A firm that hires out machines to orchards and vegetable farms needs a four-wheel self-propelled cargo cart, so that pickers no longer carry crates to the track. Hirers get five minutes of training. The carts come back muddy, scraped and driven into posts, and must go out again the next morning.

The cart must drive by radio remote, follow a walking worker or run a stored route. It works on rutted ground and in rain. If either end touches a person or a tree, the cart must stop before anything rigid reaches them, loaded and on any slope listed below. A dead cart must be pushable by hand, but must not start in that state.

It runs on the firm's exchangeable battery packs (298 × 177.3 × 156.3 mm, 10.3 kg, 50 V, 1.3 kWh), changed in the field without tools. It uses the firm's stock puncture-proof tyre, 4.00-8, 402 mm across and 119 mm wide.

| Need | Target |
|---|---|
| Payload | 200 kg |
| Speed | 4 km/h |
| Slope, loaded, up and down | 15° |
| Slope, loaded, across; load centred 300 mm above the bed | 10° |
| Working day, driving half of it | 8 h |
| Mass with packs | at most 250 kg |
| Length; width in the rows, driving straight | at most 1,600; 700 mm |
| Load to be held on open tracks, length × width | 950 × 700 mm |
| Bed height | at most 750 mm |
| Width needed to turn round | at most 2.5 m |
| One wheel on a stone, loaded, all tyres still pressing | 40 mm |
| Ground clearance | at least 80 mm |
| Protection | IP54 |
| Volume | 200 a year |
| Factory cost without packs | at most €9,000 |

# The design

**What the slopes and stones ask**

I size at the limits: 250 kg of cart plus 200 kg of load, with a rolling resistance of 0.08 assumed for soft ground.

- Climbing 15°: 450 × 9.81 × (0.259 + 0.077) = 1,480 N. On a 201 mm tyre radius that is 75 N m at each of four wheels.
- Grip: four driven wheels need a friction of 0.35. Two would need about 0.70, which wet grass does not give. All four are driven.
- Kerb at 4 km/h: I estimate just over 4.5 kN on one tyre, still to be tested. The tyre runs 238.5 mm off the centre line, so the axle's pivot sees 1,080 N m.
- Energy: full one way and empty back, the cart averages 350 kg. On the level that takes 275 N × 1.11 m/s = 305 W, or about 430 W from the battery, and 70 W more holds the brakes open. Half a day of that, plus 40 W of electronics all day, is 2.3 kWh. One pack is too little; two hold 2.6 kWh.

**Turning in 2.5 m**

The axles stand 820 mm apart. With front steering at a mean wheel angle of 33°, the outer corner sweeps a circle of about 3.8 m. With both ends steering, the cart's middle runs on 410 / tan 32.75° = 637 mm and the corners sweep 2.3 m. Both ends therefore steer, and both carry the same axle, turned round.

**One arm and one steering motor per end**

| Option | Verdict |
|---|---|
| Axles fixed to the frame | A 40 mm stone lifts a tyre |
| Wishbones and a steering motor at each corner | Four steering drives and eight arms; loses on the €9,000 |
| Rigid axle on a central swing arm, one motor for two wheels | Chosen |

A gimbal block swings on a 16 mm shoulder screw between two keel plates. A 40 mm hollow spindle rolls in the block. The kerb bends the spindle to 1,080 N m / 5,160 mm³ = 210 MPa, within S355. It puts an estimated 14 kN on one end of the screw: 70 MPa in shear and 370 in bending.

The dampers stand only 276 mm apart, between the wheels, so they resist leaning poorly. An 18 mm torsion bar through each spindle adds 6,200 N m per radian. At the 8° roll limit it carries 870 N m and 750 MPa, which calls for 42CrMo4 hardened to a yield above 750 × √3 = 1,300 MPa; its fatigue life is still to be tested. Its square ends, flat for 8.2 mm each side of the middle and held over 25 mm, then press their sockets with 3 × 870,000 / (4 × 25 × 8.2²) = 390 MPa. That is beyond S355, so the gimbal block and the bar's anchor in the arm are S690QL.

**A geared drive inside each wheel**

A central motor would need shafts that bend through 35° at the wheels. A gearless hub motor would need 75 N m from the room where a 100 mm stator gives 2.4. I use that stator with a 40 to 1 planetary reducer. The drive fills the wheel, so the kingpin stands 108.5 mm inboard of the tyre's middle. The controller therefore rolls the wheels while it steers.

| Axis | Needed | Available |
|---|---|---|
| Wheel, driving | 75 N m | 2.4 × 40 × 0.92 = 88 N m; reducer rated 100 |
| Wheel, parked on 15° | 57 N m | 4 N m brake × 40 = 160 N m |
| Kingpin, each | about 27 N m (estimate) | 80 N m at a lever of 124 mm, shared by two horns of 113 mm: 36 N m |

The hub bearings sit 22 mm apart. A side skid of 770 N at the ground loads each with 7 kN, and the outer one with about 8 once the wheel's weight is added, against a static rating of about 10. On 10° across the lower wheels carry half as much again, which makes that 12: a wider spacing or stronger bearings must be worked out.

**Wheels that hit posts**

A friction limiter between gearmotor and crank slips at 140 N m, when one tyre is struck with about 1.2 kN. With the wheels straight, the ball studs' 9 mm necks then bear about 250 MPa. At full lock the outer rod's lever on the crank shrinks to 64 mm, which nearly doubles that: studs of a steel that bears 480 MPa must be found and tested. The wheel swings on to a steel stop of its own, not on to the tie rods. The angle sensor reads the crank itself, so it stays true after a slip.

**Touch and stop**

A sprung bar at each end stands 79 mm ahead of the housing, 73 mm ahead of its lamps and about 62 mm ahead of the outer wheel's tyre when that is turned in on full lock. It gives 67 mm. Only 55 mm ahead of the housing, it would leave 38 mm before that tyre, where stopping takes up to 53. It is 594 mm wide, as a 410 mm bar would leave the outer three quarters of each tyre bare. About 8 N trip it, 35 against bark or rubber, and so would a jolt of 3 g. A touch releases two switches, which cut the drives and close the brakes without software. From 4 km/h, 62 mm is too short. A post that the cameras miss then drives the bar on to its stop, 38 mm before a straight tyre, and can bend it. A bent bar may stand too near the tyres, and must be exchanged before the cart goes out again. Within a metre of an obstacle the cameras slow the cart to 1.5 km/h, to 1.1 on descents of 5 to 10°, or to 0.8 on descents of 10 to 15°.

**Bed, rails and packs**

The two packs lie one above the other between the axles, on a floor 244 mm up. That puts the top of the mat at about 656 mm with 200 kg on it, and 671 mm empty. With 700 mm between fixed 19 mm rails the cart would be 738 mm wide, over the limit, so the side rails draw out 150 mm each. The right bay cover folds down behind two spring latches and the packs slide out.

**Materials and processes at 200 a year**

This volume does not pay for press tools or castings. The cost aim leads to laser-cut, folded and welded steel, with left and right, front and rear alike wherever possible.

| Pieces | Material | Process |
|---|---|---|
| Chassis, bay, trays, deck, end housings | steel DC01, 1.5 to 2.3 mm | laser, folding, welding, paint |
| Keels, arms, axle beams, legs, horns | S355 plate and tube | laser, sawing, folding, welding |
| Gimbal blocks, torsion bars' anchors | S690QL | milling, broaching; anchors welded in |
| Kingpin blocks | S355 | milling |
| Spindles, kingpins | S355 | turning, welded in |
| Side rails, bumper hoops | S355 tube | bending |
| Hubs, rotor shafts | C45 | turning |
| Motor housings, brake covers, hub carriers | aluminium 6061-T6 | turning |
| Torsion bars | 42CrMo4 | turning, hardening, grinding |
| Mat; gaskets | EPDM; foam | cutting |

Folded sheet needs bend radii of about one thickness. The horns, of 6.35 mm S355, need at least one and a half but are drawn with one, so that bend must be widened. Closed tubes need vent holes for welding and coating.

**Bought parts**

Motors, reducers, brakes, gearmotors, limiters, dampers, bearings, ball joints, cameras, antenna and switches are bought. The puncture-proof tyre will not stretch over a one-piece rim, so the rims are split.

**Cables**

Drivers and controller sit in two gasketed trays under the deck. Each wheel has one hybrid cable with a plug at each end. The cables hang in a loop over the swing arm, are tied to it, and reach the legs below the tie rods.

**Assembly and service**

Each wheel drive is built on the bench and bolted to its leg. The legs go on the axle, and the axle goes under the frame on one shoulder screw and two dampers. Bumpers, end housings, deck, wheels and packs follow. A bent axle can be exchanged whole: unplug its motors, unscrew the angle sensor, cut the cable ties, then draw the pivot screw and the two upper damper bolts. A wheel comes off with three M12 screws. Whether washing and such repairs fit into one night has yet to be timed.

**Check against the brief**

The model lacks the safety-rated sensors, the speed monitor and the guard for turned wheels, drawn-out rails and the bars' ends that the table below calls for.

| Target | Verdict |
|---|---|
| 200 kg, 4 km/h, 15° | Met by calculation: 88 N m for 75; 53 rpm at the wheel. Descents steeper than 10° are taken at 2 km/h |
| 10° across | Met by estimate: tips at about 19°, 18° on full lock; the tilt sensor limits it to 15° |
| 8 h | To be tested; 2.3 of 2.6 kWh on the level, with slopes and the packs' ageing still to be added |
| Mass 250 kg | 200 kg is the design figure; adding up the pieces gives about 224. To be weighed |
| Length, width | Met: 1,432 and 596 mm |
| Load 950 × 700 | Met: 1,068 × 832 mm with rails out; wide loads overhang the 564 mm deck |
| Bed 750 mm | Met: about 671 mm empty |
| Turn 2.5 m | Met by calculation: 2.3 m. Even with square corners the bar would sweep no more than 2 × √(716² + (637 + 298)²) = 2,355 mm |
| 40 mm stone | To be tested; little margin loaded, and an empty cart lifts a wheel at about 30 mm. If a loaded one does so at 40, the torsion bars must be softer |
| Clearance 80 mm | Met: 89 mm under the leg plates |
| Stop on touch | Missed, which holds up release: in a turn the inner wheel's tyre stands up to about 70 mm outside the bar, side rails drawn out stand 138 mm outside it, and a leg that the bar's end meets from the side doesn't trip it. How to guard the turned wheels, the drawn-out rails and the bar's ends has to be worked out. Behind the bar, stopping takes 48 to 53 mm of the 62 before a turned tyre, but only if the cameras see the obstacle and the tyres grip with a friction of about 0.33. At 0.30 the cart would run about 90 mm on 15°, so lower speeds for wet slopes must be worked out. A safety-rated sensor at each end, fit for rain, and a speed monitor of the same rating must keep the cart at the slow speeds above unless the way is found clear, which will weigh on the €9,000 |
| Tool-free packs | Met |
| Pushable when dead | Not shown with the wheels straight: on soft level ground rolling takes 250 × 9.81 × 0.08 = 196 N empty and 353 N loaded, and the motors' drag through the reducers must be added. Missed after a stop in a turn: it goes only the way the wheels point, and whether they can be turned by hand against the gearmotor has to be tested; if not, the crank needs a hand release. A thumb screw lifts each wheel brake, and a switch on each then blocks starting. Each steering motor has the same at its back, as a closed steering brake would hold the wheels turned |
| Remote, follow, route | Fitted for; to be tested. A load above the end plates hides part of the sky from the antenna, so a taller stalk must be tried. Whether five minutes' training is enough is to be tested with hirers |
| IP54 | To be tested |
| €9,000 | Not costed, which must be done before release; served by one steering motor per axle, folded steel and shared pieces |

design.py (build123d, millimetres) builds the pieces and their assembly, and ends with product, the parts list, where each made piece names the folder of its shop programs. Its other words: bodies: what moves as one, the first standing still; joins: how the copies of a body hold; joints: a tree, each at 0 in the pose drawn; stops: copies that meet at the end of a range; loops: pins that close a linkage; couples: gears, screws, belts and cables; followers: pushed along until they touch; rolls: how it runs on the floor; springs: their two ends; cables: drawn only; order: each copy with the way it comes from, and how far; show: about six seconds of the product at work; along: threaded on before the wire is fixed; bends: pressed aside as the other moves; carries: the load of its use; yearly: how many are made in a year; spec: the ratings, loads, sizes and flows of such a product; drives: what moves each axis; tools: tool points with their payload. Part 1 of 5:

FILE: design.py
"""Four-wheel-driven, four-wheel-steered farm carrier for 200 kg.

X runs towards the control panel. The far end is the panel end turned half round about Z.
Pieces of the welded frames are drawn in place at the panel end; those of the wheel drive lie along Z, outboard up.
"""
import copy
import math

from build123d import *


# Stock sheet and plate
THIN, DECK_T, SHEET, PLATE, KEEL_T, LEG_T, CRANK_T = 1.52, 1.9, 2.28, 4.76, 6.35, 9.53, 12.7
ROOT_T, HORN_T = CRANK_T, KEEL_T
PITCH = {3: 0.5, 4: 0.7, 5: 0.8, 6: 1, 8: 1.25, 10: 1.5, 12: 1.75, 16: 1.5, 20: 1.5}  # M16 and M20 are the fine threads of glands and sockets
CLEAR = {3: 3.4, 4: 4.5, 5: 5.5, 6: 6.6, 8: 9, 10: 11, 12: 13.5, 16: 16.5, 20: 20.5}
CLINCH_HOLE, STANDOFF_HOLE, RIVET_NUT_HOLE = {4: 5.4, 5: 6.4}, 4.2, 7
GASKET_T, GASKET_GAP, GASKET_SPACER = 3, 2, 10  # closed-cell EPDM foam, squeezed by a third down to steel spacers

# Axes
AXLE_X, TRACK, TYRE_D, TYRE_W = 410, 477, 402, 119
WHEEL_Z = TYRE_D / 2
KINGPIN_Y = 130
PIVOT_X, PIVOT_Z, ROLL_Z = 140, 264, 231  # the swing axis passes over the roll axis
STEER_Z, STEER_WORK, KINGPIN_LOCK = 280, 32, 36  # the crank's working angle; the inner wheel's angle at its stop
DAMPER_Y, DAMPER_BUMP, DAMPER_DROP = 138, 18, 22
BUMPER_X, BUMPER_Z, BUMPER_SWING = 502, 636, 16  # further above the bar than behind it, so that friction on the bar cannot lock it
RAIL_TRAVEL = 150

# Chassis
SIDE_Y, SIDE_END, SIDE_LOW, FRAME_TOP, SIDE_LIP = 255, 570, 570, 652, 278
SIDE_STEP, LIP_Z = (545, 613), FRAME_TOP - GASKET_GAP
WEB_Y = SIDE_Y - SHEET
SKIRT_Y = WEB_Y - SHEET
SKIRT_ROOT, SKIRT_TIP, SKIRT_LOW, SKIRT_TOP = 97, 357, 425, LIP_Z
BAY_X, BAY_FLANGE, BAY_LOW, SHELF_PITCH, BULKHEAD_Y, BULKHEAD_TOP = 92, 122, 244, 162, 100, 600
SHELF_Z = BAY_LOW + SHELF_PITCH  # a second shelf roofs the upper pack
BAY_PORT = (190, 610, 30)  # y, z and diameter of the cable ports
COVER_X, COVER_TOP, COVER_LIP, LIP_CORNER, COVER_RETURN = 119, 580, 287, 9, (108, 20)
COVER_Y, COVER_LOW = SIDE_Y + GASKET_GAP, BAY_LOW - KEEL_T
COVER_SCREW_X, COVER_SCREW_Z, LEDGE_SCREW_Y = 106, (272, 395), 276
HINGE_X, HINGE_Y, DOOR_OPEN = 60, 230, 121  # the right cover is the packs' door, and folds down until its lip lies on the ground
HINGE_W, HINGE_T, HINGE_BARREL, HINGE_PIN, HINGE_SPLIT, HINGE_PITCH, HINGE_SINK = 50, 6, 13, 6, 31, 30, 10.6  # torque hinge
LATCH_HOLE, LATCH_FLARE, LATCH_PIN, LATCH_TRAVEL = 8.4, 10, 6, 6
EARTH_STUD = (-180, 348)  # for an attachment's bonding lead; the 50 V circuit floats
PIVOT_D, PIVOT_L, PIVOT_BUSH = 16, 120, 18  # one wheel striking a kerb at 4 km/h puts 14 kN on one end of the pin: 70 MPa of shear, 370 of bending
KEEL_Y, KEEL_EAR, KEEL_LOW, KEEL_TOP = PIVOT_L / 2 - KEEL_T, 22, 222, SHELF_Z + 4
TRAY_Z, TRAY_END, TRAY_LIP = 545, 318, 340
TUBE_W, TUBE_H, TUBE_WALL, VENT_D = 60, 30, 3, 6  # cross members and axle beams
LUG_EYE, LUG_GAP, LUG_W, EYE_SLEEVE = 23, 25.2, 44, 24.4
BRACKET_BOLTS, HOUSING_BOLTS = [(433, 587), (385, 606)], [(551, 592), (528, 618)]  # the upper ones, behind the deck's edge

# Deck
DECK_X, DECK_Y, DECK_LOW = 560, 282, 634
DECK_Z = FRAME_TOP + DECK_T
DECK_STUDS = [(x, y) for x in (-500, -170, 170, 500) for y in (-268, 268)]
TRAY_STUDS = [(x, y) for x in (-331, 331) for y in (-85, 85)]  # they draw the deck down on the trays' gaskets
GASKET_Y, GASKET_END = 258, 320  # the inner edges of the gasket over the trays
MAT_X, MAT_Y, MAT_T = 480, 266, 4
END_Y, END_LOW, END_TOP, END_TAB, END_HOLES = 292, 642, 732, (7, 628), [(-70, 658), (-70, 716)]
EDGE_D, EDGE_WALL, EDGE_Z, GUSSET = 16, 1.5, 637, (40, 11)
RAIL_D, RAIL_WALL, RAIL_Y, RAIL_Z, RAIL_BEND, RAIL_PIN_Y, RAIL_PIN_D = 19, 2, 275.5, 688, 38, 12, 4
SLEEVE_D, SLEEVE_BORE, SLEEVE_L, SLEEVE_SCREW_Y = 25, 20, 68, 212
RAIL_X = DECK_X - SLEEVE_D / 2
SLEEVE_Y = RAIL_PIN_Y + 2 + RAIL_TRAVEL

# End housings and bumpers
BACK_X, NOSE_X, NOSE_Y, NOSE_LOW, NOSE_TOP, NOSE_R = 566, 637, 228, 545, 613, 10
NOSE_RETURN, NOSE_SCREWS = 200, [(y, z) for y in (-211, 211) for z in (558, 600)]
NOSE_LIP, LIP_SCREW_Y, LIP_SCREW_IN = 18, 70, 10  # the lips of top and bottom, which the gasket bears on
LIP_SCREWS = {lid: [(y, z) for y in (-LIP_SCREW_Y, LIP_SCREW_Y)] for lid, z in (("top", NOSE_TOP - LIP_SCREW_IN), ("bottom", NOSE_LOW + LIP_SCREW_IN))}
BACK_SCREWS = NOSE_SCREWS + LIP_SCREWS["top"] + LIP_SCREWS["bottom"]
CAMERA_Z, CAMERA_WINDOW, CAMERA_SCREW_Y = 589, (84, 18), 65
LAMP_Y, LAMP_Z, SONAR_X, SONAR_Z = 140, 575, 599, 578
BUTTON_HOLE, START_AT, STOP_AT = 22.3, (601, -195), (603, 198)
KEYPAD_AT, KEYPAD = (599, -97), (38, 146)
ANTENNA_AT, SOCKET_AT, KEY_AT, NOSE_GLANDS = (606, 0), (603, -150), (603, 190), [(-110, 580), (-70, 580)]
REMOTE_AT, REFLECTOR_AT = (91, 676), (236, 547)
HOOP_D, HOOP_WALL, HOOP_BEND, HOOP_TIP, HOOP_ROOT, HOOP_LAP = 12, 2, 20, (710, 300, 422), (483, 557), 90
BRACKET_Y = WEB_Y - PLATE
LEVER_Y = BRACKET_Y - 2 - PLATE
PIN_D, LEVER_BORE, LEVER_NECK = 8, 12, (-20, 11)
JOURNAL_D, JOURNAL_SEAT, JOURNAL_COLLAR, JOURNAL_TAP, JOURNAL_L = 10, 12, 18, 6, WEB_Y - LEVER_Y + 0.2  # the bumper's pivot pin
REST_PIN, STOP_DROP, LEVER_POST, ANCHOR = (LEVER_NECK[1] + PIN_D / 2, -98), 58, (-47, -36), (-63, -99)  # from the bumper's pivot
BRACKET_LOW, BRACKET_FOOT = 511, (360, 414, 48)
SWITCH_AT, SWITCH_HOLES = (-40, -102.5), [(-11.1, 5.15), (11.1, -5.15)]  # V3 microswitch

# Axle
ARM_W, ARM_H, ARM_Z, ARM_X, ARM_END = 80, 40, 234, 208, 264
ARM_TOP = ARM_Z + ARM_H / 2
GIMBAL_X, GIMBAL_Y, GIMBAL_H, GIMBAL_BORE, GIMBAL_FLOOR, CROSSHEAD = (104, 186), 52, 58, 44, 130, 40
SPINDLE_D, SPINDLE_BORE, SPINDLE_HEAD, SPINDLE_SEAT = 40, 26, 52, 35  # the same kerb bends the spindle with 1080 N m, 210 MPa
ROOT_H = 60
# An anti-roll bar of 6200 N m a radian runs through each spindle: 430 MPa when a laden wheel lifts, 750 at the end of the roll
BAR_D, BAR_SQUARE, BAR_HEAD, BAR_TAPER, BAR_BLEND, BAR_WASHER = 18, 19, 25, 13, 40, (32, 4)
BAR_ANCHOR, BAR_BOLT_X, BAR_BOLT_HOLE = (25, 84, 45), 280, 8.2
SPINDLE_TAP, KINGPIN_TAP, CAP_TAP, BLOCK_TAP = (8, 20), (8, 20), (5, 10), (8, 18)  # size and depth
BOX_W, BOX_X, BOX_END = 90, 349, 508
MOUNT_X = BOX_X - KEEL_T
BEAM_Z, BEAM_Y = STEER_Z + BOX_W / 2, 160
EYE_LOW, EYE_HIGH = BEAM_Z + TUBE_H + LUG_EYE, FRAME_TOP - TUBE_H - LUG_EYE
STEER_D, STEER_PILOT, STEER_PCD, STEER_SQUARE, STEER_LEAD_X, STEER_LEAD_HOLE = 76, 40, 60, 19, 478, 24
STEER_SOCKET = (17, 33, 10)  # thread, height above the axis and depth
CRANK_X, HOLDER_SCREWS, MAGNET_X, MAGNET_PILOT = 315, (52, 63), 289, 8
# The crank slips at 140 N m, when one tyre is struck with 1.2 kN; the ball studs' necks then bear 250 MPa. The wheel swings on to a stop of its own, either way
LIMITER_SLIP, LIMITER_D, LIMITER_HUB, LIMITER_SQUARE = 140, 68, 38, 12
LIMITER_FLANGE, LINING_T, LIMITER_PLATE, LIMITER_SPRING, LIMITER_NUT = 6, 3, 5, 4, 10
BALL_RISE, BALL_D, SOCKET_L, TIE_ROD, STUD_HOLE = 20, 16, 35, 78, 10.2  # angle ball joints to DIN 71802
CRANK_BALL = Vector(CRANK_X - BALL_RISE, 34, 400)
SENSOR_X, SENSOR_SCREWS, SENSOR_HOLES = 269, [(247, -18), (247, 18)], [(-17, STEER_Z), (17, STEER_Z)]
KINGPIN_D, KINGPIN_HEAD, KINGPIN_SEAT = 30, 38, 38.2
BLOCK_X, BLOCK_Y, BLOCK_LOW, BLOCK_FLOOR, BLOCK_TOP, BLOCK_BORE = 52, 33, 266, 270, 314, 49
PIN_BEARING = (30, 55, 13)  # 7006
BLOCK_BOLTS = [(x, z) for x in (-42, 42) for z in (283, 303)]
CAP_SCREWS = [(x, y) for x in (-41, 41) for y in (-22, 2)]

# Wheel leg: x along the cart from the kingpin, y up from the wheel's axis
LEG_Y = KINGPIN_Y + BLOCK_Y + LEG_T
LEG_R, LEG_TOP = 112, 114
HORN_PEAK, HORN_FOOT, HORN_LOW, HORN_W = (-47, 215), (-109, 155), 124, 30
HORN_LAND, HORN_STUD_X, HORN_END = 160, -115, -129  # a level landing keeps the ball stud parallel to the kingpin
HOOD_LINE, HOOD_W = [(BLOCK_X + 1, 106), (86, 106), (106, 86), (106, 52)], 68.3  # at the outer wheel's lock its edge meets the steering box

# Wheel drive: z outboard from the leg plate
BARREL_D, FLANGE_D, MOUNT_PCD = 116, 164, 142
FACE_Z, WALL_Z, BRAKE_Z, COVER_Z = 27, -41, -58, -110
SPIGOT_D, SPIGOT_Z, COVER_SCREW_AT, GLAND_Z, GLAND_FLAT = 104, -39, -45, -93, 56.5
MOUTH_D, MOUTH_Z = 106.5, -49  # the cover's screw holes lie in a wider bore, which passes over the O-ring without touching it
STATOR_D, STATOR_BORE, STACK_Z, STACK, ROTOR_BORE = 100, 75, -31, 15, 62
LEAD_R, LEAD_D, LEAD_ANGLES = 46, 4.5, (64, 76, 104, 116)
MOTOR_TAP, COVER_TAP, GLAND_LAND = (10, 18), (4, 9), 26
REDUCER_D, REDUCER_FLANGE, REDUCER_PCD, RATIO = 120, 150, 136, 40
CARRIER_Z, CARRIER_T, CARRIER_PILOT, CARRIER_END, CARRIER_GROOVE = FACE_Z + 5, 12, 3, 83.5, (65, 2.15)
SCREW_SEAT, COUNTERBORE, COVER_FLOOR = 7, 11, COVER_Z + 6
BRAKE_PCD, BRAKE_L, STIRRUP_H, RELEASE_SCREW = 72, 26, 6, (6, 30)
BRAKE_BACK = BRAKE_Z - BRAKE_L
LEAD_PLUG, LEAD_PLUG_Y = (40, 16, 14), -22
ROTOR_BEARING, HUB_BEARING, HUB_BEARING_Z = (17, 35, 10), (35, 62, 14), (38, 60)  # 6003, 6007
ROTOR_KEYS = [(10, 10), (BRAKE_Z - 15, 16)]  # middle and length
BRAKE_HUB, BRAKE_GROOVE, WAVE_GAP = (BRAKE_Z - 24, BRAKE_Z - 6), (13.4, 1.1), 1
HUB_HEX, HUB_HEX_Z, HUB_NOSE, HUB_GROOVE, HUB_T, HUB_PILOT = 27, (17, 33), 31, (33, 1.6), 12, 2.5
DISC_Z, DISC_T, HUB_PCD, RIM_PCD = 97, 3, 125, 170
TYRE_Z = TRACK / 2 - LEG_Y
RIM_SEAT, RIM_FLANGE, RIM_W, LUGS = 203, 238, 104, 30  # eight-inch split rim

# Packs and electrics
PACK_L, PACK_W, PACK_H = 298, 177.3, 156.3  # Honda Mobile Power Pack e:, over all
CARGO_W = 168
GLIDE_T, BUFFER = 2, (20, 8)
PACK_Y = BULKHEAD_Y - BUFFER[1] - PACK_L / 2
PACK_Z = (BAY_LOW + SHEET + GLIDE_T, SHELF_Z + SHEET + GLIDE_T)
PLUG_Z = [z + PACK_H / 2 for z in PACK_Z]
PAD_T, PAD_SQUEEZE, STOP_Z = 10, 1, (300, 562)
STOP_Y = PACK_Y - PACK_L / 2 - PAD_T + PAD_SQUEEZE
PLUG_NOSE, PLUG_FLOAT, PLUG_LEAD_IN = (60, 40, 14), 2, 3  # a pack has 1.4 of play each way
PLUG_SCREW_X, FUSE_X, CONTACTOR_X, SWITCHGEAR_RISE, SMALL_FUSE_RISE, FOOT_PITCH = 40, -46, 46, 70, 40, 60
CHOPPER, CHOPPER_AT, CHOPPER_FOOT = (140, 120), (185, 448), 12  # in the open air on each bay wall, on the cart's left
CHOPPER_STUDS = [(x, y) for x in (-79, 79) for y in (-45, 45)]
DRIVER, DRIVER_AT = (120, 80), [(245, y) for y in (92, -92, 0)]  # left wheel, right wheel, steering
CONTROLLER, CONTROLLER_AT = (120, 90), (245, -192)
DRIVER_SOCKETS = {"supply": (-24, 30), "motor": (-48, -6), "signals": (32, -33), "chain in": (52, 17), "chain out": (52, -17)}
CONTROLLER_SOCKETS = {"supply": (-52, 26), "bay": (-52, -24), "trunk": (-35, -38), "chain": (40, 38), "housing": (52, -18), "bumper": (52, 24)}
BOARD_T, BOARD_INSET, STANDOFF_H = 1.6, 5, 8
BUS_AT, UNIT_AT = (140, 170), (245, 195)
DRIVE_SOCKETS = [(128, y) for y in (52, -52)]  # left wheel, right wheel
FLOOR_GLANDS = [(128, y) for y in (-16, 16, 95, -95)]  # steering motor, angle sensor; the chopper on the cart's left, a vent on its right
WALL_GLANDS = [(y, 596) for y in (-30, 0, 30)]  # housing, camera, bumper


# ---------------------------------------------------------------- sketches and features
def level(z):
    return Plane.XY.offset(z)


def across(x):
    """The plane at x; its own axes are Y and Z."""
    return Plane.YZ.offset(x)


def along(y):
    """The plane at y; its own axes are X and Z, and it faces -Y."""
    return Plane.XZ.offset(-y)


def polar(diameter, count, start=0):
    return [(diameter / 2 * math.cos(a), diameter / 2 * math.sin(a)) for a in (math.radians(start + 360 * k / count) for k in range(count))]


def outline(plane, corners):
    """A polygon of (u, v) or (u, v, corner radius)."""
    if sum(a[0] * b[1] - a[1] * b[0] for a, b in zip(corners, corners[1:] + corners[:1])) < 0:
        corners = corners[::-1]
    with BuildSketch() as sketch:
        Polygon(*[c[:2] for c in corners], align=None)
        for c in corners:
            if len(c) > 2 and c[2]:
                fillet(sketch.vertices().sort_by_distance((c[0], c[1], 0))[0], c[2])
    return plane * sketch.sketch


def box(plane, u0, u1, v0, v1, radius=0):
    return outline(plane, [(u0, v0, radius), (u1, v0, radius), (u1, v1, radius), (u0, v1, radius)])


def discs(plane, diameter, places=((0, 0),)):
    with BuildSketch() as sketch:
        with Locations(*places):
            Circle(diameter / 2)
    return plane * sketch.sketch


def slot(plane, length, width, at=(0, 0), angle=0):
    with BuildSketch() as sketch:
        with Locations(at):
            SlotOverall(length, width, rotation=angle)
    return plane * sketch.sketch


def hexagon(plane, flats):
    return outline(plane, polar(flats / math.cos(math.pi / 6), 6))


def mirrored(half):
    """A whole outline from its +u half."""
    return half + [(-c[0], *c[1:]) for c in reversed(half)]


def folded(plane, line, thickness, radius=None):
    """The section of a folded sheet: line is one of its faces, and the metal lies to the left of it."""
    inside = radius if isinstance(radius, list) else [radius or thickness] * len(line)
    ways = [(Vector(*b) - Vector(*a)).normalized() for a, b in zip(line, line[1:])]
    face, back = [], []
    for corner, radius, before, after in zip(line, inside, ways[:1] + ways, ways + ways[-1:]):
        turn = before.cross(after).Z
        mitre = Vector(-before.Y - after.Y, before.X + after.X) * (thickness / (1 + before.dot(after)))
        radii = (0, 0) if abs(turn) < 1e-6 else (radius + thickness, radius) if turn > 0 else (radius, radius + thickness)
        face.append((*corner, radii[0]))
        back.append((corner[0] + mitre.X, corner[1] + mitre.Y, radii[1]))
    return outline(plane, face + back[::-1])


def turned(steps):
    """The half section of a round piece from (diameter, z) or (diameter, z, chamfer)."""
    points, corners = [Vector(s[0] / 2, s[1]) for s in steps], []
    for k, (point, step) in enumerate(zip(points, steps)):
        if len(step) > 2:
            corners += [point + (other - point).normalized() * step[2] for other in (points[k - 1], points[(k + 1) % len(points)])]
        else:
            corners.append(point)
    return outline(Plane.XZ, [(c.X, c.Y) for c in corners])


def ring(bore, outside, low, high, edge=0):
    edge = (edge,) if edge else ()
    return turned([(bore, low, *(edge if bore else ())), (outside, low, *edge), (outside, high, *edge), (bore, high, *(edge if bore else ()))])


def tube(plane, width, height, wall, at=(0, 0)):
    """The section of a rectangular hollow section."""
    with BuildSketch() as sketch:
        with Locations(at):
            RectangleRounded(width, height, 2 * wall)
            RectangleRounded(width - 2 * wall, height - 2 * wall, wall, mode=Mode.SUBTRACT)
    return plane * sketch.sketch


def pierce(sketch, reach=20):
    extrude(sketch, reach, both=True, mode=Mode.SUBTRACT)


def trim(sketch, reach=700):
    extrude(sketch, reach, both=True, mode=Mode.INTERSECT)


def tap(plane, places, size, depth):
    """Blind tapped holes below the plane, drilled three pitches deeper."""
    core, floor = size - PITCH[size], -depth - 3 * PITCH[size]
    with BuildPart() as hole:
        revolve(turned([(0, 1), (size, 1), (size, -depth), (core, -depth), (core, floor), (0, floor - 0.3 * core)]), Axis.Z)
    add([plane.location * Pos(*p) * hole.part for p in places], mode=Mode.SUBTRACT)


def board_holes(size, at=(0, 0)):
    return [(at[0] + a * (size[0] / 2 - BOARD_INSET), at[1] + b * (size[1] / 2 - BOARD_INSET)) for a in (-1, 1) for b in (-1, 1)]


def feet(at):
    """The two screws of a bought electrical unit."""
    return [(at[0] - FOOT_PITCH / 2, at[1]), (at[0] + FOOT_PITCH / 2, at[1])]


def bent_tube(points, bend, diameter, wall):
    with BuildPart() as part:
        with BuildLine() as path:
            FilletPolyline(*points, radius=bend)
        with BuildSketch(Plane(points[0], z_dir=Vector(points[1]) - Vector(points[0]))):
            Circle(diameter / 2)
            Circle(diameter / 2 - wall, mode=Mode.SUBTRACT)
        sweep(path=path.line)
    return part.part


# ---------------------------------------------------------------- chassis
def make_chassis_side():
    with BuildPart() as part:
        extrude(folded(across(0), [(SIDE_Y, SIDE_LOW), (SIDE_Y, LIP_Z - SHEET), (SIDE_LIP, LIP_Z - SHEET)], SHEET), SIDE_END, both=True)
        trim(outline(along(0), mirrored([(SIDE_END, SIDE_LOW, 3), (SIDE_END, SIDE_STEP[1], 8), (*SIDE_STEP, 3), (SIDE_STEP[0], FRAME_TOP + 1)])))
        pierce(discs(along(SIDE_Y), CLEAR[8], mirrored(BRACKET_BOLTS + HOUSING_BOLTS)), 5)
        pierce(discs(level(LIP_Z), CLEAR[6], [p for p in DECK_STUDS if p[1] > 0]), 5)
    return part.part


def make_skirt():
    with BuildPart() as part:
        extrude(outline(along(SHEET / 2), [(SKIRT_ROOT, SKIRT_LOW), (BAY_FLANGE, SKIRT_LOW), (SKIRT_TIP, SIDE_LOW - 3, 3), (SKIRT_TIP, SKIRT_TOP, 3), (SKIRT_ROOT, SKIRT_TOP, 3)]), SHEET)
    return part.part


def make_bay_wall():
    with BuildPart() as part:
        extrude(folded(level(BAY_LOW), [(BAY_FLANGE, SIDE_Y), (BAY_X, SIDE_Y), (BAY_X, -SIDE_Y), (BAY_FLANGE, -SIDE_Y)], SHEET), FRAME_TOP - BAY_LOW)
        trim(outline(across(0), mirrored([(SIDE_Y + 1, BAY_LOW), (SIDE_Y + 1, SIDE_LOW), (SIDE_Y - 5, SIDE_LOW), (SIDE_Y - 5, FRAME_TOP)])))
        pierce(discs(along(0), CLINCH_HOLE[5], [(COVER_SCREW_X, z) for z in COVER_SCREW_Z]), 300)
        pierce(discs(across(BAY_X), BAY_PORT[2], mirrored([BAY_PORT[:2]])), 5)
        pierce(discs(across(BAY_X), 5, [EARTH_STUD]), 5)
    return part.part


def make_bay_floor():
    with BuildPart() as part:
        extrude(box(level(BAY_LOW), -BAY_X, BAY_X, -SIDE_Y, SIDE_Y), SHEET)
    return part.part


def make_bay_shelf():
    with BuildPart() as part:
        extrude(box(level(SHELF_Z), -BAY_X, BAY_X, PACK_Y - PACK_L / 2, BULKHEAD_Y), SHEET)
    return part.part


def make_bulkhead():
    wide, high = (size / 2 + PLUG_FLOAT + 0.5 for size in PLUG_NOSE[:2])
    with BuildPart() as part:
        extrude(box(along(BULKHEAD_Y + SHEET), -BAY_X, BAY_X, BAY_LOW + SHEET, BULKHEAD_TOP), SHEET)
        for z in PLUG_Z:
            pierce(box(along(BULKHEAD_Y), -wide, wide, z - high, z + high, 3))
            pierce(discs(along(BULKHEAD_Y), 4, mirrored([(PLUG_SCREW_X, z)]) + feet((FUSE_X, z + SWITCHGEAR_RISE)) + feet((CONTACTOR_X, z + SWITCHGEAR_RISE)) + feet((FUSE_X, z + SMALL_FUSE_RISE))))
    return part.part


def make_keel():
    wall, tip, low, high = BAY_X + SHEET, PIVOT_X + KEEL_EAR, PIVOT_Z - KEEL_EAR, PIVOT_Z + KEEL_EAR
    with BuildPart() as part:  # its ribs take the anti-roll bars' torque up the walls to the shelf
        extrude(outline(along(KEEL_Y + KEEL_T), mirrored([(wall + 4, KEEL_LOW, 10), (PIVOT_X - 15, low, 10), (tip, low, 10), (tip, high, 10), (wall + 24, high + 12, 20), (wall + 8, KEEL_TOP, 3),
                                                          (wall, KEEL_TOP), (wall, BAY_LOW)])), KEEL_T)
        pierce(discs(along(KEEL_Y), PIVOT_D, mirrored([(PIVOT_X, PIVOT_Z)])))
    return part.part


def make_tray():
    with BuildPart() as part:
        extrude(folded(along(0), [(BAY_X + SHEET, TRAY_Z), (TRAY_END, TRAY_Z), (TRAY_END, LIP_Z - SHEET), (TRAY_LIP, LIP_Z - SHEET)], SHEET), SKIRT_Y, both=True)
        pierce(discs(level(TRAY_Z), STANDOFF_HOLE, tray_standoffs()), 5)
        pierce(discs(level(TRAY_Z), 4, feet(BUS_AT) + feet(UNIT_AT)), 5)
        pierce(discs(level(TRAY_Z), CLEAR[16], FLOOR_GLANDS), 5)
        pierce(discs(level(TRAY_Z), CLEAR[20], DRIVE_SOCKETS), 5)
        pierce(discs(level(LIP_Z), CLEAR[6], [p for p in TRAY_STUDS if p[0] > 0]), 5)
        pierce(discs(across(TRAY_END), CLEAR[16], WALL_GLANDS), 5)
    return part.part


def tray_standoffs():
    return [p for at in DRIVER_AT for p in board_holes(DRIVER, at)] + board_holes(CONTROLLER, CONTROLLER_AT)


def make_cross_member():
    with BuildPart() as part:
        extrude(tube(along(0), TUBE_W, TUBE_H, TUBE_WALL), WEB_Y, both=True)
        pierce(discs(level(-TUBE_H / 2), VENT_D), 5)  # vent
    return part.part


def make_damper_lug():
    with BuildPart() as part:
        extrude(outline(level(-PLATE / 2), mirrored([(LUG_W / 2, -LUG_EYE), (LUG_W / 2 - 4, 15, 8)])), PLATE)
        pierce(discs(level(0), 10.3))
    return part.part


COVER_SCREWS, LEDGE_HOLES = mirrored([(COVER_SCREW_X, z) for z in COVER_SCREW_Z]), mirrored([(COVER_SCREW_X, LEDGE_SCREW_Y)])
HINGE_NUTS = mirrored([(HINGE_X + way * HINGE_PITCH / 2, HINGE_Y + HINGE_PITCH / 2) for way in (-1, 1)])


def lip_plan():
    return outline(level(COVER_TOP), mirrored([(COVER_X, 0), (COVER_X, COVER_LIP, LIP_CORNER)]))


def folded_drip_ledge():
    with BuildPart() as part:
        extrude(folded(across(0), [(SIDE_Y, COVER_TOP + 20), (SIDE_Y, COVER_TOP), (COVER_LIP, COVER_TOP)], SHEET), COVER_X, both=True)
        trim(lip_plan())
    return part.part


def make_drip_ledge():
    with BuildPart() as part:
        add(folded_drip_ledge())
        with Locations(*[Plane((*p, COVER_TOP), z_dir=(0, 0, -1)) for p in LEDGE_HOLES]):  # on the right the latches are flared into these; on the left they leave the screws room to squeeze the gasket
            CounterSinkHole(LATCH_HOLE / 2, LATCH_FLARE / 2, 2 * SHEET, counter_sink_angle=90)
    return part.part


def make_bay_cover():
    half, reach = COVER_RETURN
    with BuildPart() as part:
        extrude(folded(across(0), [(COVER_LIP, COVER_TOP), (COVER_Y, COVER_TOP), (COVER_Y, COVER_LOW)], THIN), COVER_X, both=True)
        trim(outline(along(0), mirrored([(COVER_X, COVER_LOW, 5), (COVER_X, COVER_TOP + 1)])))
        trim(lip_plan())
        pierce(box(along(COVER_Y), -half - 2, half + 2, COVER_LOW - 1, COVER_LOW + 3 * THIN), 5)  # a return under the floor stiffens the lower edge and takes the door's hinges
        extrude(folded(across(0), [(COVER_Y, COVER_LOW + reach), (COVER_Y, COVER_LOW + THIN), (COVER_Y - reach, COVER_LOW + THIN)], THIN), half, both=True)
        pierce(discs(along(COVER_Y), CLEAR[5], COVER_SCREWS), 5)
        pierce(discs(level(COVER_TOP), CLINCH_HOLE[5], LEDGE_HOLES), 5)
        pierce(discs(level(COVER_LOW), CLINCH_HOLE[5], HINGE_NUTS), 5)
    return part.part


def hinge_holes(side):
    return [(side * HINGE_PITCH / 2, way * HINGE_PITCH / 2) for way in (-1, 1)]


def make_hinge_pad():
    with BuildPart() as part:  # under the floor
        extrude(box(level(0), -HINGE_W / 2, HINGE_W / 2 - HINGE_PITCH, -HINGE_W / 2, HINGE_W / 2, 3), -KEEL_T)
        pierce(discs(level(0), 5, hinge_holes(-1)))
    return part.part


def make_cover_gasket():
    with BuildPart() as part:  # soft sponge on the walls' flanges, the floor's edge and the chassis side; 150 N at its top shut the door
        extrude(box(along(COVER_Y), 4 - COVER_X, COVER_X - 4, BAY_LOW - 0.5, COVER_TOP - 3.5, 2), GASKET_T)
        pierce(box(along(COVER_Y), -SKIRT_ROOT, SKIRT_ROOT, BAY_LOW + 8, SIDE_LOW - 2, 3))
        pierce(discs(along(COVER_Y), GASKET_SPACER, COVER_SCREWS))
    return part.part


def make_pack_stop():
    with BuildPart() as part:  # a hat section that stiffens each cover, and on the right holds the packs in
        extrude(folded(level(STOP_Z[0]), [(-56, -COVER_Y), (-36, -COVER_Y), (-36, STOP_Y - THIN), (36, STOP_Y - THIN), (36, -COVER_Y), (56, -COVER_Y)], THIN), STOP_Z[1] - STOP_Z[0])
    return part.part


def make_pack_pad():
    with BuildPart() as part:  # squeezed by the packs' handles
        extrude(box(along(STOP_Y + PAD_T), -30, 30, *STOP_Z, 3), PAD_T)
    return part.part


def make_pack_glide():
    with BuildPart() as part:  # thinner than the pack's chamfer, which leads the pack on to it
        extrude(box(level(0), -15, 15, -PACK_L / 2, PACK_L / 2, 3), GLIDE_T)
    return part.part


# ---------------------------------------------------------------- deck
def make_deck():
    with BuildPart() as part:
        extrude(folded(across(0), [(DECK_Y, DECK_LOW), (DECK_Y, DECK_Z), (-DECK_Y, DECK_Z), (-DECK_Y, DECK_LOW)], DECK_T), DECK_X, both=True)
        pierce(discs(level(DECK_Z), 5, DECK_STUDS + TRAY_STUDS), 5)
    return part.part


def make_side_gasket():
    with BuildPart() as part:
        extrude(box(level(LIP_Z), -SIDE_STEP[0], SIDE_STEP[0], GASKET_Y, SIDE_LIP), GASKET_T)
        pierce(discs(level(LIP_Z), GASKET_SPACER, [p for p in DECK_STUDS if p[1] > 0]))
    return part.part


def make_tray_gasket():
    with BuildPart() as part:
        extrude(box(level(LIP_Z), GASKET_END, TRAY_LIP, -GASKET_Y, GASKET_Y), GASKET_T)
        pierce(discs(level(LIP_Z), GASKET_SPACER, [p for p in TRAY_STUDS if p[0] > 0]))
    return part.part


def make_mat():
    with BuildPart() as part:
        extrude(box(level(0), -MAT_X, MAT_X, -MAT_Y, MAT_Y, 5), MAT_T)
    return part.part


def make_end_plate():
    ear = EDGE_Z - EDGE_D / 2 - 1
    with BuildPart() as part:
        extrude(outline(across(DECK_X), mirrored([(*END_TAB, 5), (END_TAB[0], END_LOW, 2), (DECK_Y - 4, END_LOW, 2), (DECK_Y - 4, ear, 3), (DECK_Y + EDGE_D, ear, 5), (DECK_Y + EDGE_D, EDGE_Z + 8, 3), (END_Y, EDGE_Z + 14, 3), (END_Y, END_TOP, 5)])), SHEET)
        pierce(discs(across(DECK_X), 4.5, END_HOLES))
        pierce(discs(across(DECK_X), 4.5, mirrored([(DECK_Y + EDGE_D / 2, EDGE_Z)])))  # vents of the edge tubes
    return part.part


def make_edge_tube():
    with BuildPart() as part:
        revolve(ring(EDGE_D - 2 * EDGE_WALL, EDGE_D, -DECK_X, DECK_X), Axis.Z)
    return part.part


def make_corner_gusset():
    with BuildPart() as part:  # over the end of the edge tube
        extrude(outline(level(-SHEET / 2), [(0, 0), (0, GUSSET[1]), (-GUSSET[0], GUSSET[1], 6), (-GUSSET[0], 0)]), SHEET)
    return part.part


def make_rail_sleeve():
    with BuildPart() as part:
        revolve(ring(SLEEVE_BORE, SLEEVE_D, 0, SLEEVE_L), Axis.Z)
        extrude(discs(across(0), CLEAR[5], [(0, SLEEVE_SCREW_Y - SLEEVE_Y)]), SLEEVE_D, mode=Mode.SUBTRACT)
    return part.part


def make_rail_stop():
    with BuildPart() as part:
        extrude(outline(along(PLATE / 2), [(DECK_X, DECK_Z), (DECK_X, RAIL_Z + 13), (DECK_X - 26, RAIL_Z + 13, 6), (DECK_X - 26, DECK_Z)]), PLATE)
    return part.part


RAIL_PATH = [(RAIL_X, PLATE / 2, 0), (RAIL_X, RAIL_Y, 0), (-RAIL_X, RAIL_Y, 0), (-RAIL_X, PLATE / 2, 0)]


def make_side_rail():
    with BuildPart() as part:
        add(bent_tube(RAIL_PATH, RAIL_BEND, RAIL_D, RAIL_WALL))
        pierce(discs(level(0), RAIL_PIN_D, mirrored([(RAIL_X, RAIL_PIN_Y)])))
    return part.part


# ---------------------------------------------------------------- end housings and bumpers
BACK_FACE = BACK_X + SHEET
NOSE_BACK = BACK_FACE + GASKET_GAP


def make_housing_back():
    ear, top = 516, 633
    with BuildPart() as part:
        extrude(folded(level(NOSE_LOW), [(ear, -WEB_Y), (BACK_FACE, -WEB_Y), (BACK_FACE, WEB_Y), (ear, WEB_Y)], SHEET), top - NOSE_LOW)
        trim(outline(along(0), [(ear, SIDE_LOW + 4, 3), (BACK_FACE - 8, SIDE_LOW + 4, 2), (BACK_FACE - 8, NOSE_LOW), (BACK_FACE + 1, NOSE_LOW), (BACK_FACE + 1, NOSE_TOP),
                                (SIDE_STEP[0] - 2, NOSE_TOP, 3), (SIDE_STEP[0] - 2, top, 5), (ear, top, 5)]))
        pierce(discs(along(0), CLEAR[8], HOUSING_BOLTS), 300)
        pierce(discs(across(BACK_X), CLEAR[4], BACK_SCREWS), 5)
        pierce(discs(across(BACK_X), CLEAR[16], NOSE_GLANDS), 5)
    return part.part


def make_housing_gasket():
    with BuildPart() as part:
        extrude(box(across(BACK_FACE), 3 - NOSE_Y, NOSE_Y - 3, NOSE_LOW, NOSE_TOP, 2), GASKET_T)
        pierce(box(across(BACK_FACE), -NOSE_RETURN, NOSE_RETURN, NOSE_LOW + NOSE_LIP, NOSE_TOP - NOSE_LIP, 3))
        pierce(discs(across(BACK_FACE), GASKET_SPACER, BACK_SCREWS))
    return part.part


def make_housing_wall():
    half = [(NOSE_BACK, -NOSE_RETURN, 0), (NOSE_BACK, -NOSE_Y, THIN), (NOSE_X, -NOSE_Y, NOSE_R - THIN)]
    line = half + [(x, -y, r) for x, y, r in reversed(half)]
    with BuildPart() as part:
        extrude(folded(level(NOSE_LOW + THIN), [c[:2] for c in line], THIN, [c[2] for c in line]), NOSE_TOP - NOSE_LOW - 2 * THIN)
        pierce(box(across(NOSE_X), -CAMERA_WINDOW[0] / 2, CAMERA_WINDOW[0] / 2, CAMERA_Z - CAMERA_WINDOW[1] / 2, CAMERA_Z + CAMERA_WINDOW[1] / 2, 3), 5)
        pierce(discs(across(NOSE_X), CLEAR[4], mirrored([(CAMERA_SCREW_Y, CAMERA_Z)])), 5)
        pierce(discs(across(NOSE_X), 8, mirrored([(LAMP_Y, LAMP_Z)])), 5)
        pierce(discs(along(0), 20, [(SONAR_X, SONAR_Z)]), 300)
        pierce(discs(across(NOSE_BACK), CLINCH_HOLE[4], NOSE_SCREWS), 5)
    return part.part


def housing_lid(lid):
    """The top or the bottom of an end housing, with its lip."""
    face, way = (NOSE_TOP, -1) if lid == "top" else (NOSE_LOW, 1)
    lip = [(NOSE_BACK, face + way * NOSE_LIP), (NOSE_BACK, face), (NOSE_BACK + NOSE_LIP, face)]
    with BuildPart() as part:
        extrude(outline(level(face), [(NOSE_BACK, -NOSE_Y, 2 * THIN), (NOSE_X, -NOSE_Y, NOSE_R), (NOSE_X, NOSE_Y, NOSE_R), (NOSE_BACK, NOSE_Y, 2 * THIN)]), way * THIN)
        pierce(box(level(face), NOSE_BACK - 1, NOSE_BACK + 3 * THIN, -NOSE_RETURN, NOSE_RETURN))  # the bend's reliefs are welded shut
        extrude(folded(along(0), lip[::way], THIN), NOSE_RETURN - 2, both=True)
        pierce(discs(across(NOSE_BACK), CLINCH_HOLE[4], LIP_SCREWS[lid]), 5)
    return part.part


def make_housing_bottom():
    with BuildPart() as part:
        add(housing_lid("bottom"))
    return part.part


def make_panel_top():
    with BuildPart() as part:
        add(housing_lid("top"))
        pierce(discs(level(NOSE_TOP), BUTTON_HOLE, [START_AT, STOP_AT]))
        pierce(slot(level(NOSE_TOP), 22, 8, KEYPAD_AT))  # for the keypad's tail
    return part.part


def make_antenna_top():
    with BuildPart() as part:
        add(housing_lid("top"))
        pierce(discs(level(NOSE_TOP), CLEAR[16], [ANTENNA_AT, SOCKET_AT]))
        pierce(discs(level(NOSE_TOP), BUTTON_HOLE, [KEY_AT]))
    return part.part


HOOP_START, HOOP_END = (Vector(x - BUMPER_X, -y, z - BUMPER_Z) for x, y, z in ((HOOP_ROOT[0], LEVER_Y - HOOP_D / 2, HOOP_ROOT[1]), HOOP_TIP))
HOOP_KNEE = HOOP_START + Vector(HOOP_END.X - HOOP_START.X, 0, HOOP_END.Z - HOOP_START.Z).normalized() * HOOP_LAP  # up to here it runs straight, along the lever and past the bracket, and then spreads to the tyres' width; its end is welded shut
HOOP_HALF = [tuple(p) for p in (HOOP_START, HOOP_KNEE, HOOP_END)]
HOOP_PATH = HOOP_HALF + [(x, -y, z) for x, y, z in reversed(HOOP_HALF)]


def make_bumper_hoop():
    with BuildPart() as part:
        add(bent_tube(HOOP_PATH, HOOP_BEND, HOOP_D, HOOP_WALL))
    return part.part


SWITCH_SCREWS = [(SWITCH_AT[0] + x, SWITCH_AT[1] + z) for x, z in SWITCH_HOLES]
SWITCH_TOP = SWITCH_AT[1] + 8.9  # the plunger, pressed 0.65 past its switching point
STOP_PIN = tuple(Vector(LEVER_NECK[0] - PIN_D / 2, -STOP_DROP).rotate(Axis.Z, -BUMPER_SWING))[:2]  # where the lever's neck has got to at full swing


def make_bumper_bracket():
    edge = [(394, BRACKET_LOW), (524, BRACKET_LOW, 4), (532, 524, 6), (532, 557, 5), (507, 557, 2), (507, 600, 5), (514, 615, 5), (514, 646, 8),
            (444, 646, 5), (444, 619, 3), (373, 619, 5), (373, 573, 5), (437, 573, 2), (437, 562, 2), (394, 562, 3)]
    with BuildPart() as part:
        extrude(outline(along(PLATE / 2), [(x - BUMPER_X, z - BUMPER_Z, *radius) for x, z, *radius in edge]), PLATE)
        pierce(discs(along(0), JOURNAL_SEAT))
        pierce(discs(along(0), PIN_D, [REST_PIN, STOP_PIN]))
        pierce(discs(along(0), CLEAR[8], [(x - BUMPER_X, z - BUMPER_Z) for x, z in BRACKET_BOLTS]))
        pierce(discs(along(0), CLEAR[4], SWITCH_SCREWS + [ANCHOR]))  # wide for M3: the switch is set by 0.75 each way
    return part.part


def make_pivot_pin():
    spigot, journal, shoulder = JOURNAL_SEAT - 0.05, JOURNAL_D - 0.03, PLATE + 0.9
    with BuildPart() as part:  # welded into the bracket; a screw and a large washer on its end keep the lever on
        revolve(turned([(JOURNAL_TAP, 0), (spigot, 0, 1), (spigot, PLATE), (JOURNAL_COLLAR, PLATE), (JOURNAL_COLLAR, shoulder), (journal, shoulder), (journal, JOURNAL_L, 0.3), (JOURNAL_TAP, JOURNAL_L)]), Axis.Z)
    return part.part


def make_bracket_foot():
    rear, front, width = BRACKET_FOOT
    with BuildPart() as part:
        extrude(box(level(0), rear, front, -width / 2, width / 2, 3), -SHEET)
    return part.part


def make_bumper_lever():
    rear, front = LEVER_NECK
    with BuildPart() as part:  # the spring's arm, the neck that the hoop is welded to, a toe over the switch and a heel for the rest pin
        extrude(outline(along(PLATE / 2), [(front, front, 9), (-7, front, 9), (-57, -35, 5), (-49, -45, 5), (rear, -36, 4), (rear, -66, 3), (-42, -80, 3), (-42, SWITCH_TOP, 2),
                                           (1, SWITCH_TOP, 1), (5, -103, 1), (front, -103, 1)]), PLATE)
        pierce(discs(along(0), LEVER_BORE))
        pierce(discs(along(0), 4, [LEVER_POST]))
    return part.part


SPRING_WAY = (Vector(*LEVER_POST) - Vector(*ANCHOR)).normalized()
SPRING_HOOKS = (Vector(*ANCHOR) + SPRING_WAY * 2, Vector(*LEVER_POST) - SPRING_WAY * 2)
# 33 N at rest; 8 N on the bar trip it, 35 against rubber or bark, or a jolt of 3 g, and it gives 67 mm
BUMPER_SPRING = dict(wire=1.6, outer=12, active_coils=20, free_length=48, fitted_length=round((SPRING_HOOKS[1] - SPRING_HOOKS[0]).length, 1), ends="hooks")


def spring_tube(spring):
    with BuildPart() as part:
        revolve(ring(spring["outer"] - 2 * spring["wire"], spring["outer"], 0, spring["fitted_length"]), Axis.Z)
    return part.part


def make_bumper_spring():
    return spring_tube(BUMPER_SPRING)


# ---------------------------------------------------------------- axle
PIVOT_RISE, BARREL_FLAT = PIVOT_Z - ROLL_Z, GIMBAL_H * math.tan(math.pi / 8)
BARREL_CORNERS = polar(GIMBAL_H / math.cos(math.pi / 8), 8, 22.5)
CROSSHEAD_TOP = PIVOT_RISE + PIVOT_D
CROSSHEAD_CORNERS = mirrored([(BARREL_FLAT / 2, -GIMBAL_H / 2), (GIMBAL_Y, GIMBAL_Y - (GIMBAL_H + BARREL_FLAT) / 2), (GIMBAL_Y, CROSSHEAD_TOP)])


def bar_square(flats):
    return polar(flats * math.sqrt(2), 4, 45)


def make_gimbal_block():
    back, floor, front = (x - PIVOT_X for x in (GIMBAL_X[0], GIMBAL_FLOOR, GIMBAL_X[1]))
    with BuildPart() as part:  # z is the roll axis, and the swing axis lies along x; behind the spindle's bore it holds the anti-roll bar
        extrude(outline(level(back), BARREL_CORNERS), front - back)
        extrude(outline(level(0), CROSSHEAD_CORNERS), CROSSHEAD / 2, both=True)
        revolve(turned([(0, floor), (GIMBAL_BORE, floor), *seat(GIMBAL_BORE, front, -1)[::-1], (0, front)]), Axis.Z, mode=Mode.SUBTRACT)
        extrude(outline(level(back), bar_square(BAR_SQUARE)), floor - back, mode=Mode.SUBTRACT)
        with Locations(*[Plane((way * GIMBAL_Y, PIVOT_RISE, 0), z_dir=(way, 0, 0)) for way in (-1, 1)]):
            CounterSinkHole(PIVOT_BUSH / 2, PIVOT_BUSH / 2 + 0.5, counter_sink_angle=90)
    return part.part


def seat(bore, mouth, way):
    """The lead-in at the mouth of a bore."""
    return [(bore + 1, mouth), (bore, mouth + way * 0.5)]


SPINDLE_END, SPINDLE_COLLAR = GIMBAL_FLOOR + 0.5, GIMBAL_X[1] + 2
BAR_X = (GIMBAL_X[0] - 0.4, ARM_END + BAR_ANCHOR[0])  # its washer leaves the axle 0.4 of end play


def make_spindle():
    collar, journal, spigot = ARM_X - ROOT_T, SPINDLE_D - 0.05, SPINDLE_SEAT - 0.2
    with BuildPart() as part:
        revolve(turned([(SPINDLE_BORE, SPINDLE_END), (journal, SPINDLE_END, 1), (journal, SPINDLE_COLLAR, 1), (SPINDLE_HEAD, SPINDLE_COLLAR, 0.5), (SPINDLE_HEAD, collar, 0.5),
                        (spigot, collar), (spigot, ARM_X, 1), (SPINDLE_BORE, ARM_X)]), Axis.Z)
    return part.part


BAR_WAIST = [(BAR_HEAD / 2, GIMBAL_FLOOR), (BAR_D / 2, GIMBAL_FLOOR + BAR_TAPER, BAR_BLEND), (BAR_D / 2, ARM_END - BAR_TAPER, BAR_BLEND), (BAR_HEAD / 2, ARM_END)]
BAR_FLATS = BAR_SQUARE - 0.06  # ground after hardening


def turned_torsion_bar():
    (back, front), head = BAR_X, BAR_HEAD / 2
    with BuildPart() as part:
        revolve(outline(Plane.XZ, [(0, back), (head - 2, back), (head, back + 2), *BAR_WAIST, (head, front - 2), (head - 2, front), (0, front)]), Axis.Z)
    return part.part


def make_torsion_bar():
    with BuildPart() as part:  # it twists between the gimbal block and the anchor, and ties the axle to the block
        add(turned_torsion_bar())
        trim(outline(level(0), bar_square(BAR_FLATS)))
        tap(Plane((0, 0, BAR_X[0]), z_dir=(0, 0, -1)), [(0, 0)], *SPINDLE_TAP)
        pierce(discs(across(0), BAR_BOLT_HOLE, [(0, BAR_BOLT_X)]))
    return part.part


def make_spindle_washer():
    with BuildPart() as part:
        revolve(ring(CLEAR[8], BAR_WASHER[0], 0, BAR_WASHER[1], 0.5), Axis.Z)
    return part.part


def make_root_plate():
    with BuildPart() as part:
        extrude(box(across(ARM_X - ROOT_T), -ARM_W / 2 - 4, ARM_W / 2 + 4, ROLL_Z - ROOT_H / 2, ROLL_Z + ROOT_H / 2, 8), ROOT_T)
        pierce(discs(across(ARM_X), SPINDLE_SEAT, [(0, ROLL_Z)]))
    return part.part


def make_swing_arm():
    with BuildPart() as part:
        extrude(tube(across(ARM_X), ARM_W, ARM_H, TUBE_WALL, (0, ARM_Z)), ARM_END - ARM_X)
        pierce(discs(level(ARM_TOP), RIVET_NUT_HOLE, SENSOR_SCREWS), 5)
    return part.part

def make_bar_anchor():
    _, width, height = BAR_ANCHOR
    with BuildPart() as part:  # about the roll axis, z along it
        extrude(box(level(ARM_END), -width / 2, width / 2, ARM_TOP - ROLL_Z - height, ARM_TOP - ROLL_Z), BAR_ANCHOR[0])
        pierce(outline(level(ARM_END), bar_square(BAR_SQUARE)), 30)
        pierce(discs(across(0), BAR_BOLT_HOLE, [(0, BAR_BOLT_X)]), width)
    return part.part


def make_arm_cheek():
    with BuildPart() as part:  # the arm runs on as two cheeks, each side of the crank
        extrude(box(along(KEEL_T / 2), BAR_X[1], MOUNT_X, ARM_TOP - ARM_H, ARM_TOP), KEEL_T)
    return part.part


STEER_SCREWS = [(y, STEER_Z + z) for y, z in polar(STEER_PCD, 3, 90)]


def make_steering_mount():
    with BuildPart() as part:
        extrude(box(across(MOUNT_X), -BOX_W / 2, BOX_W / 2, ARM_Z - ARM_H / 2 - 4, BEAM_Z, 6), KEEL_T)
        pierce(discs(across(BOX_X), STEER_PILOT + 0.3, [(0, STEER_Z)]))
        pierce(discs(across(BOX_X), 8.4, STEER_SCREWS))
    return part.part


def make_steering_box():
    with BuildPart() as part:
        extrude(tube(across(BOX_X), BOX_W, BOX_W, TUBE_WALL, (0, STEER_Z)), BOX_END - BOX_X)
        pierce(discs(level(BEAM_Z), STEER_LEAD_HOLE, [(STEER_LEAD_X, 0)]), 5)
    return part.part


def make_box_end():
    with BuildPart() as part:
        extrude(box(across(BOX_END), -BOX_W / 2, BOX_W / 2, STEER_Z - BOX_W / 2, STEER_Z + BOX_W / 2, 2 * TUBE_WALL), SHEET)
        pierce(discs(across(BOX_END), STEER_D + 1, [(0, STEER_Z)]))
    return part.part


def make_axle_beam():
    with BuildPart() as part:
        extrude(tube(along(0), TUBE_W, TUBE_H, TUBE_WALL), BEAM_Y, both=True)
        pierce(discs(level(0), KINGPIN_SEAT, [(0, -KINGPIN_Y), (0, KINGPIN_Y)]))
    return part.part


def make_lock_stop():
    back, side, reach = -TUBE_W / 2, BLOCK_Y - HORN_W, HORN_PEAK[0] - PLATE - 4
    tip = Vector(reach, side).rotate(Axis.Z, KINGPIN_LOCK)
    root = tip.Y + (back - tip.X) * math.tan(math.radians(KINGPIN_LOCK))
    with BuildPart() as part:  # about the kingpin, y outboard; its slope meets the side of the horn's post
        extrude(outline(level(-LEG_T / 2), [(back, root), (tip.X, tip.Y, 1), (tip.X, tip.Y - 10, 3), (back, tip.Y - 26)]), LEG_T)
    return part.part


def make_kingpin():
    low, top, journal = BLOCK_FLOOR + 0.2, BEAM_Z + TUBE_H, KINGPIN_D
    with BuildPart() as part:
        revolve(turned([(0, low), (journal, low, 1), (journal, BLOCK_TOP), (KINGPIN_HEAD, BLOCK_TOP, 0.5), (KINGPIN_HEAD, top, 1), (0, top)]), Axis.Z)
        tap(Plane((0, 0, low), z_dir=(0, 0, -1)), [(0, 0)], *KINGPIN_TAP)
    return part.part


def make_kingpin_washer():
    with BuildPart() as part:
        revolve(ring(CLEAR[8], 37, 0, 4, 0.5), Axis.Z)
    return part.part


def make_kingpin_block():
    outside = PIN_BEARING[1]
    with BuildPart() as part:
        extrude(box(level(BLOCK_LOW), -BLOCK_X, BLOCK_X, -BLOCK_Y, BLOCK_Y), BLOCK_TOP - BLOCK_LOW)
        revolve(turned([(0, BLOCK_LOW), (BLOCK_BORE, BLOCK_LOW), (BLOCK_BORE, BLOCK_FLOOR), (outside, BLOCK_FLOOR), *seat(outside, BLOCK_TOP, -1)[::-1], (0, BLOCK_TOP)]), Axis.Z, mode=Mode.SUBTRACT)
        tap(level(BLOCK_TOP), CAP_SCREWS, *CAP_TAP)
        tap(Plane((0, BLOCK_Y, 0), (-1, 0, 0), (0, 1, 0)), BLOCK_BOLTS, *BLOCK_TAP)
    return part.part


def make_kingpin_cap():
    with BuildPart() as part:
        extrude(box(level(0), -BLOCK_X + 2, BLOCK_X - 2, -BLOCK_Y + 1, BLOCK_Y - 1, 5), SHEET)
        pierce(discs(level(0), KINGPIN_HEAD + 2))
        pierce(discs(level(0), CLEAR[5], CAP_SCREWS))
    return part.part


def spacer(bore, outside, length):
    with BuildPart() as part:
        revolve(ring(bore, outside, 0, length, 0.3), Axis.Z)
    return part.part


PIN_SPACING = BLOCK_TOP - BLOCK_FLOOR - 2 * PIN_BEARING[2]


def make_kingpin_inner_spacer():
    return spacer(30.2, 36, PIN_SPACING)


def make_kingpin_outer_spacer():
    return spacer(BLOCK_BORE, 54.8, PIN_SPACING)


def make_crank():
    boss = LIMITER_D / 2
    with BuildPart() as part:
        extrude(outline(across(0), mirrored([(boss, -boss, boss - 1), (boss, 14, 30), (16, 50, 30), (16, 85, 20), (CRANK_BALL.Y + 16, 106, 8), (CRANK_BALL.Y + 16, CRANK_BALL.Z - STEER_Z + 16, 10)])), CRANK_T)
        pierce(discs(across(0), LIMITER_HUB + 0.3))  # the torque limiter's linings grip it on each side of this bore
        pierce(discs(across(0), STUD_HOLE, mirrored([(CRANK_BALL.Y, CRANK_BALL.Z - STEER_Z)])))
        pierce(discs(across(0), 4, [(0, z) for z in HOLDER_SCREWS]))
    return part.part


def make_magnet_bracket():
    face, bridge = MAGNET_X + DECK_T, LIMITER_D / 2 + 7
    with BuildPart() as part:  # it reaches round the limiter, so that the sensor reads the crank even after a slip
        extrude(folded(along(0), [(face, -11), (face, bridge), (CRANK_X, bridge), (CRANK_X, HOLDER_SCREWS[1] + 7)], DECK_T), 15, both=True)
        pierce(discs(across(CRANK_X), CLEAR[4], [(0, z) for z in HOLDER_SCREWS]), 5)
        pierce(discs(across(MAGNET_X), MAGNET_PILOT + 0.2), 5)
    return part.part


SENSOR_FOOT = ARM_TOP + 1  # on the heads of two rivet nuts


def make_sensor_bracket():
    with BuildPart() as part:
        extrude(folded(along(0), [(SENSOR_X - 32, SENSOR_FOOT), (SENSOR_X, SENSOR_FOOT), (SENSOR_X, STEER_Z + 18)], SHEET), 25, both=True)
        pierce(discs(level(SENSOR_FOOT), CLEAR[5], SENSOR_SCREWS), 5)
        pierce(discs(across(SENSOR_X), CLEAR[4], SENSOR_HOLES), 5)
    return part.part


DAMPER_L, DAMPER_SEAT = EYE_HIGH - EYE_LOW, 42
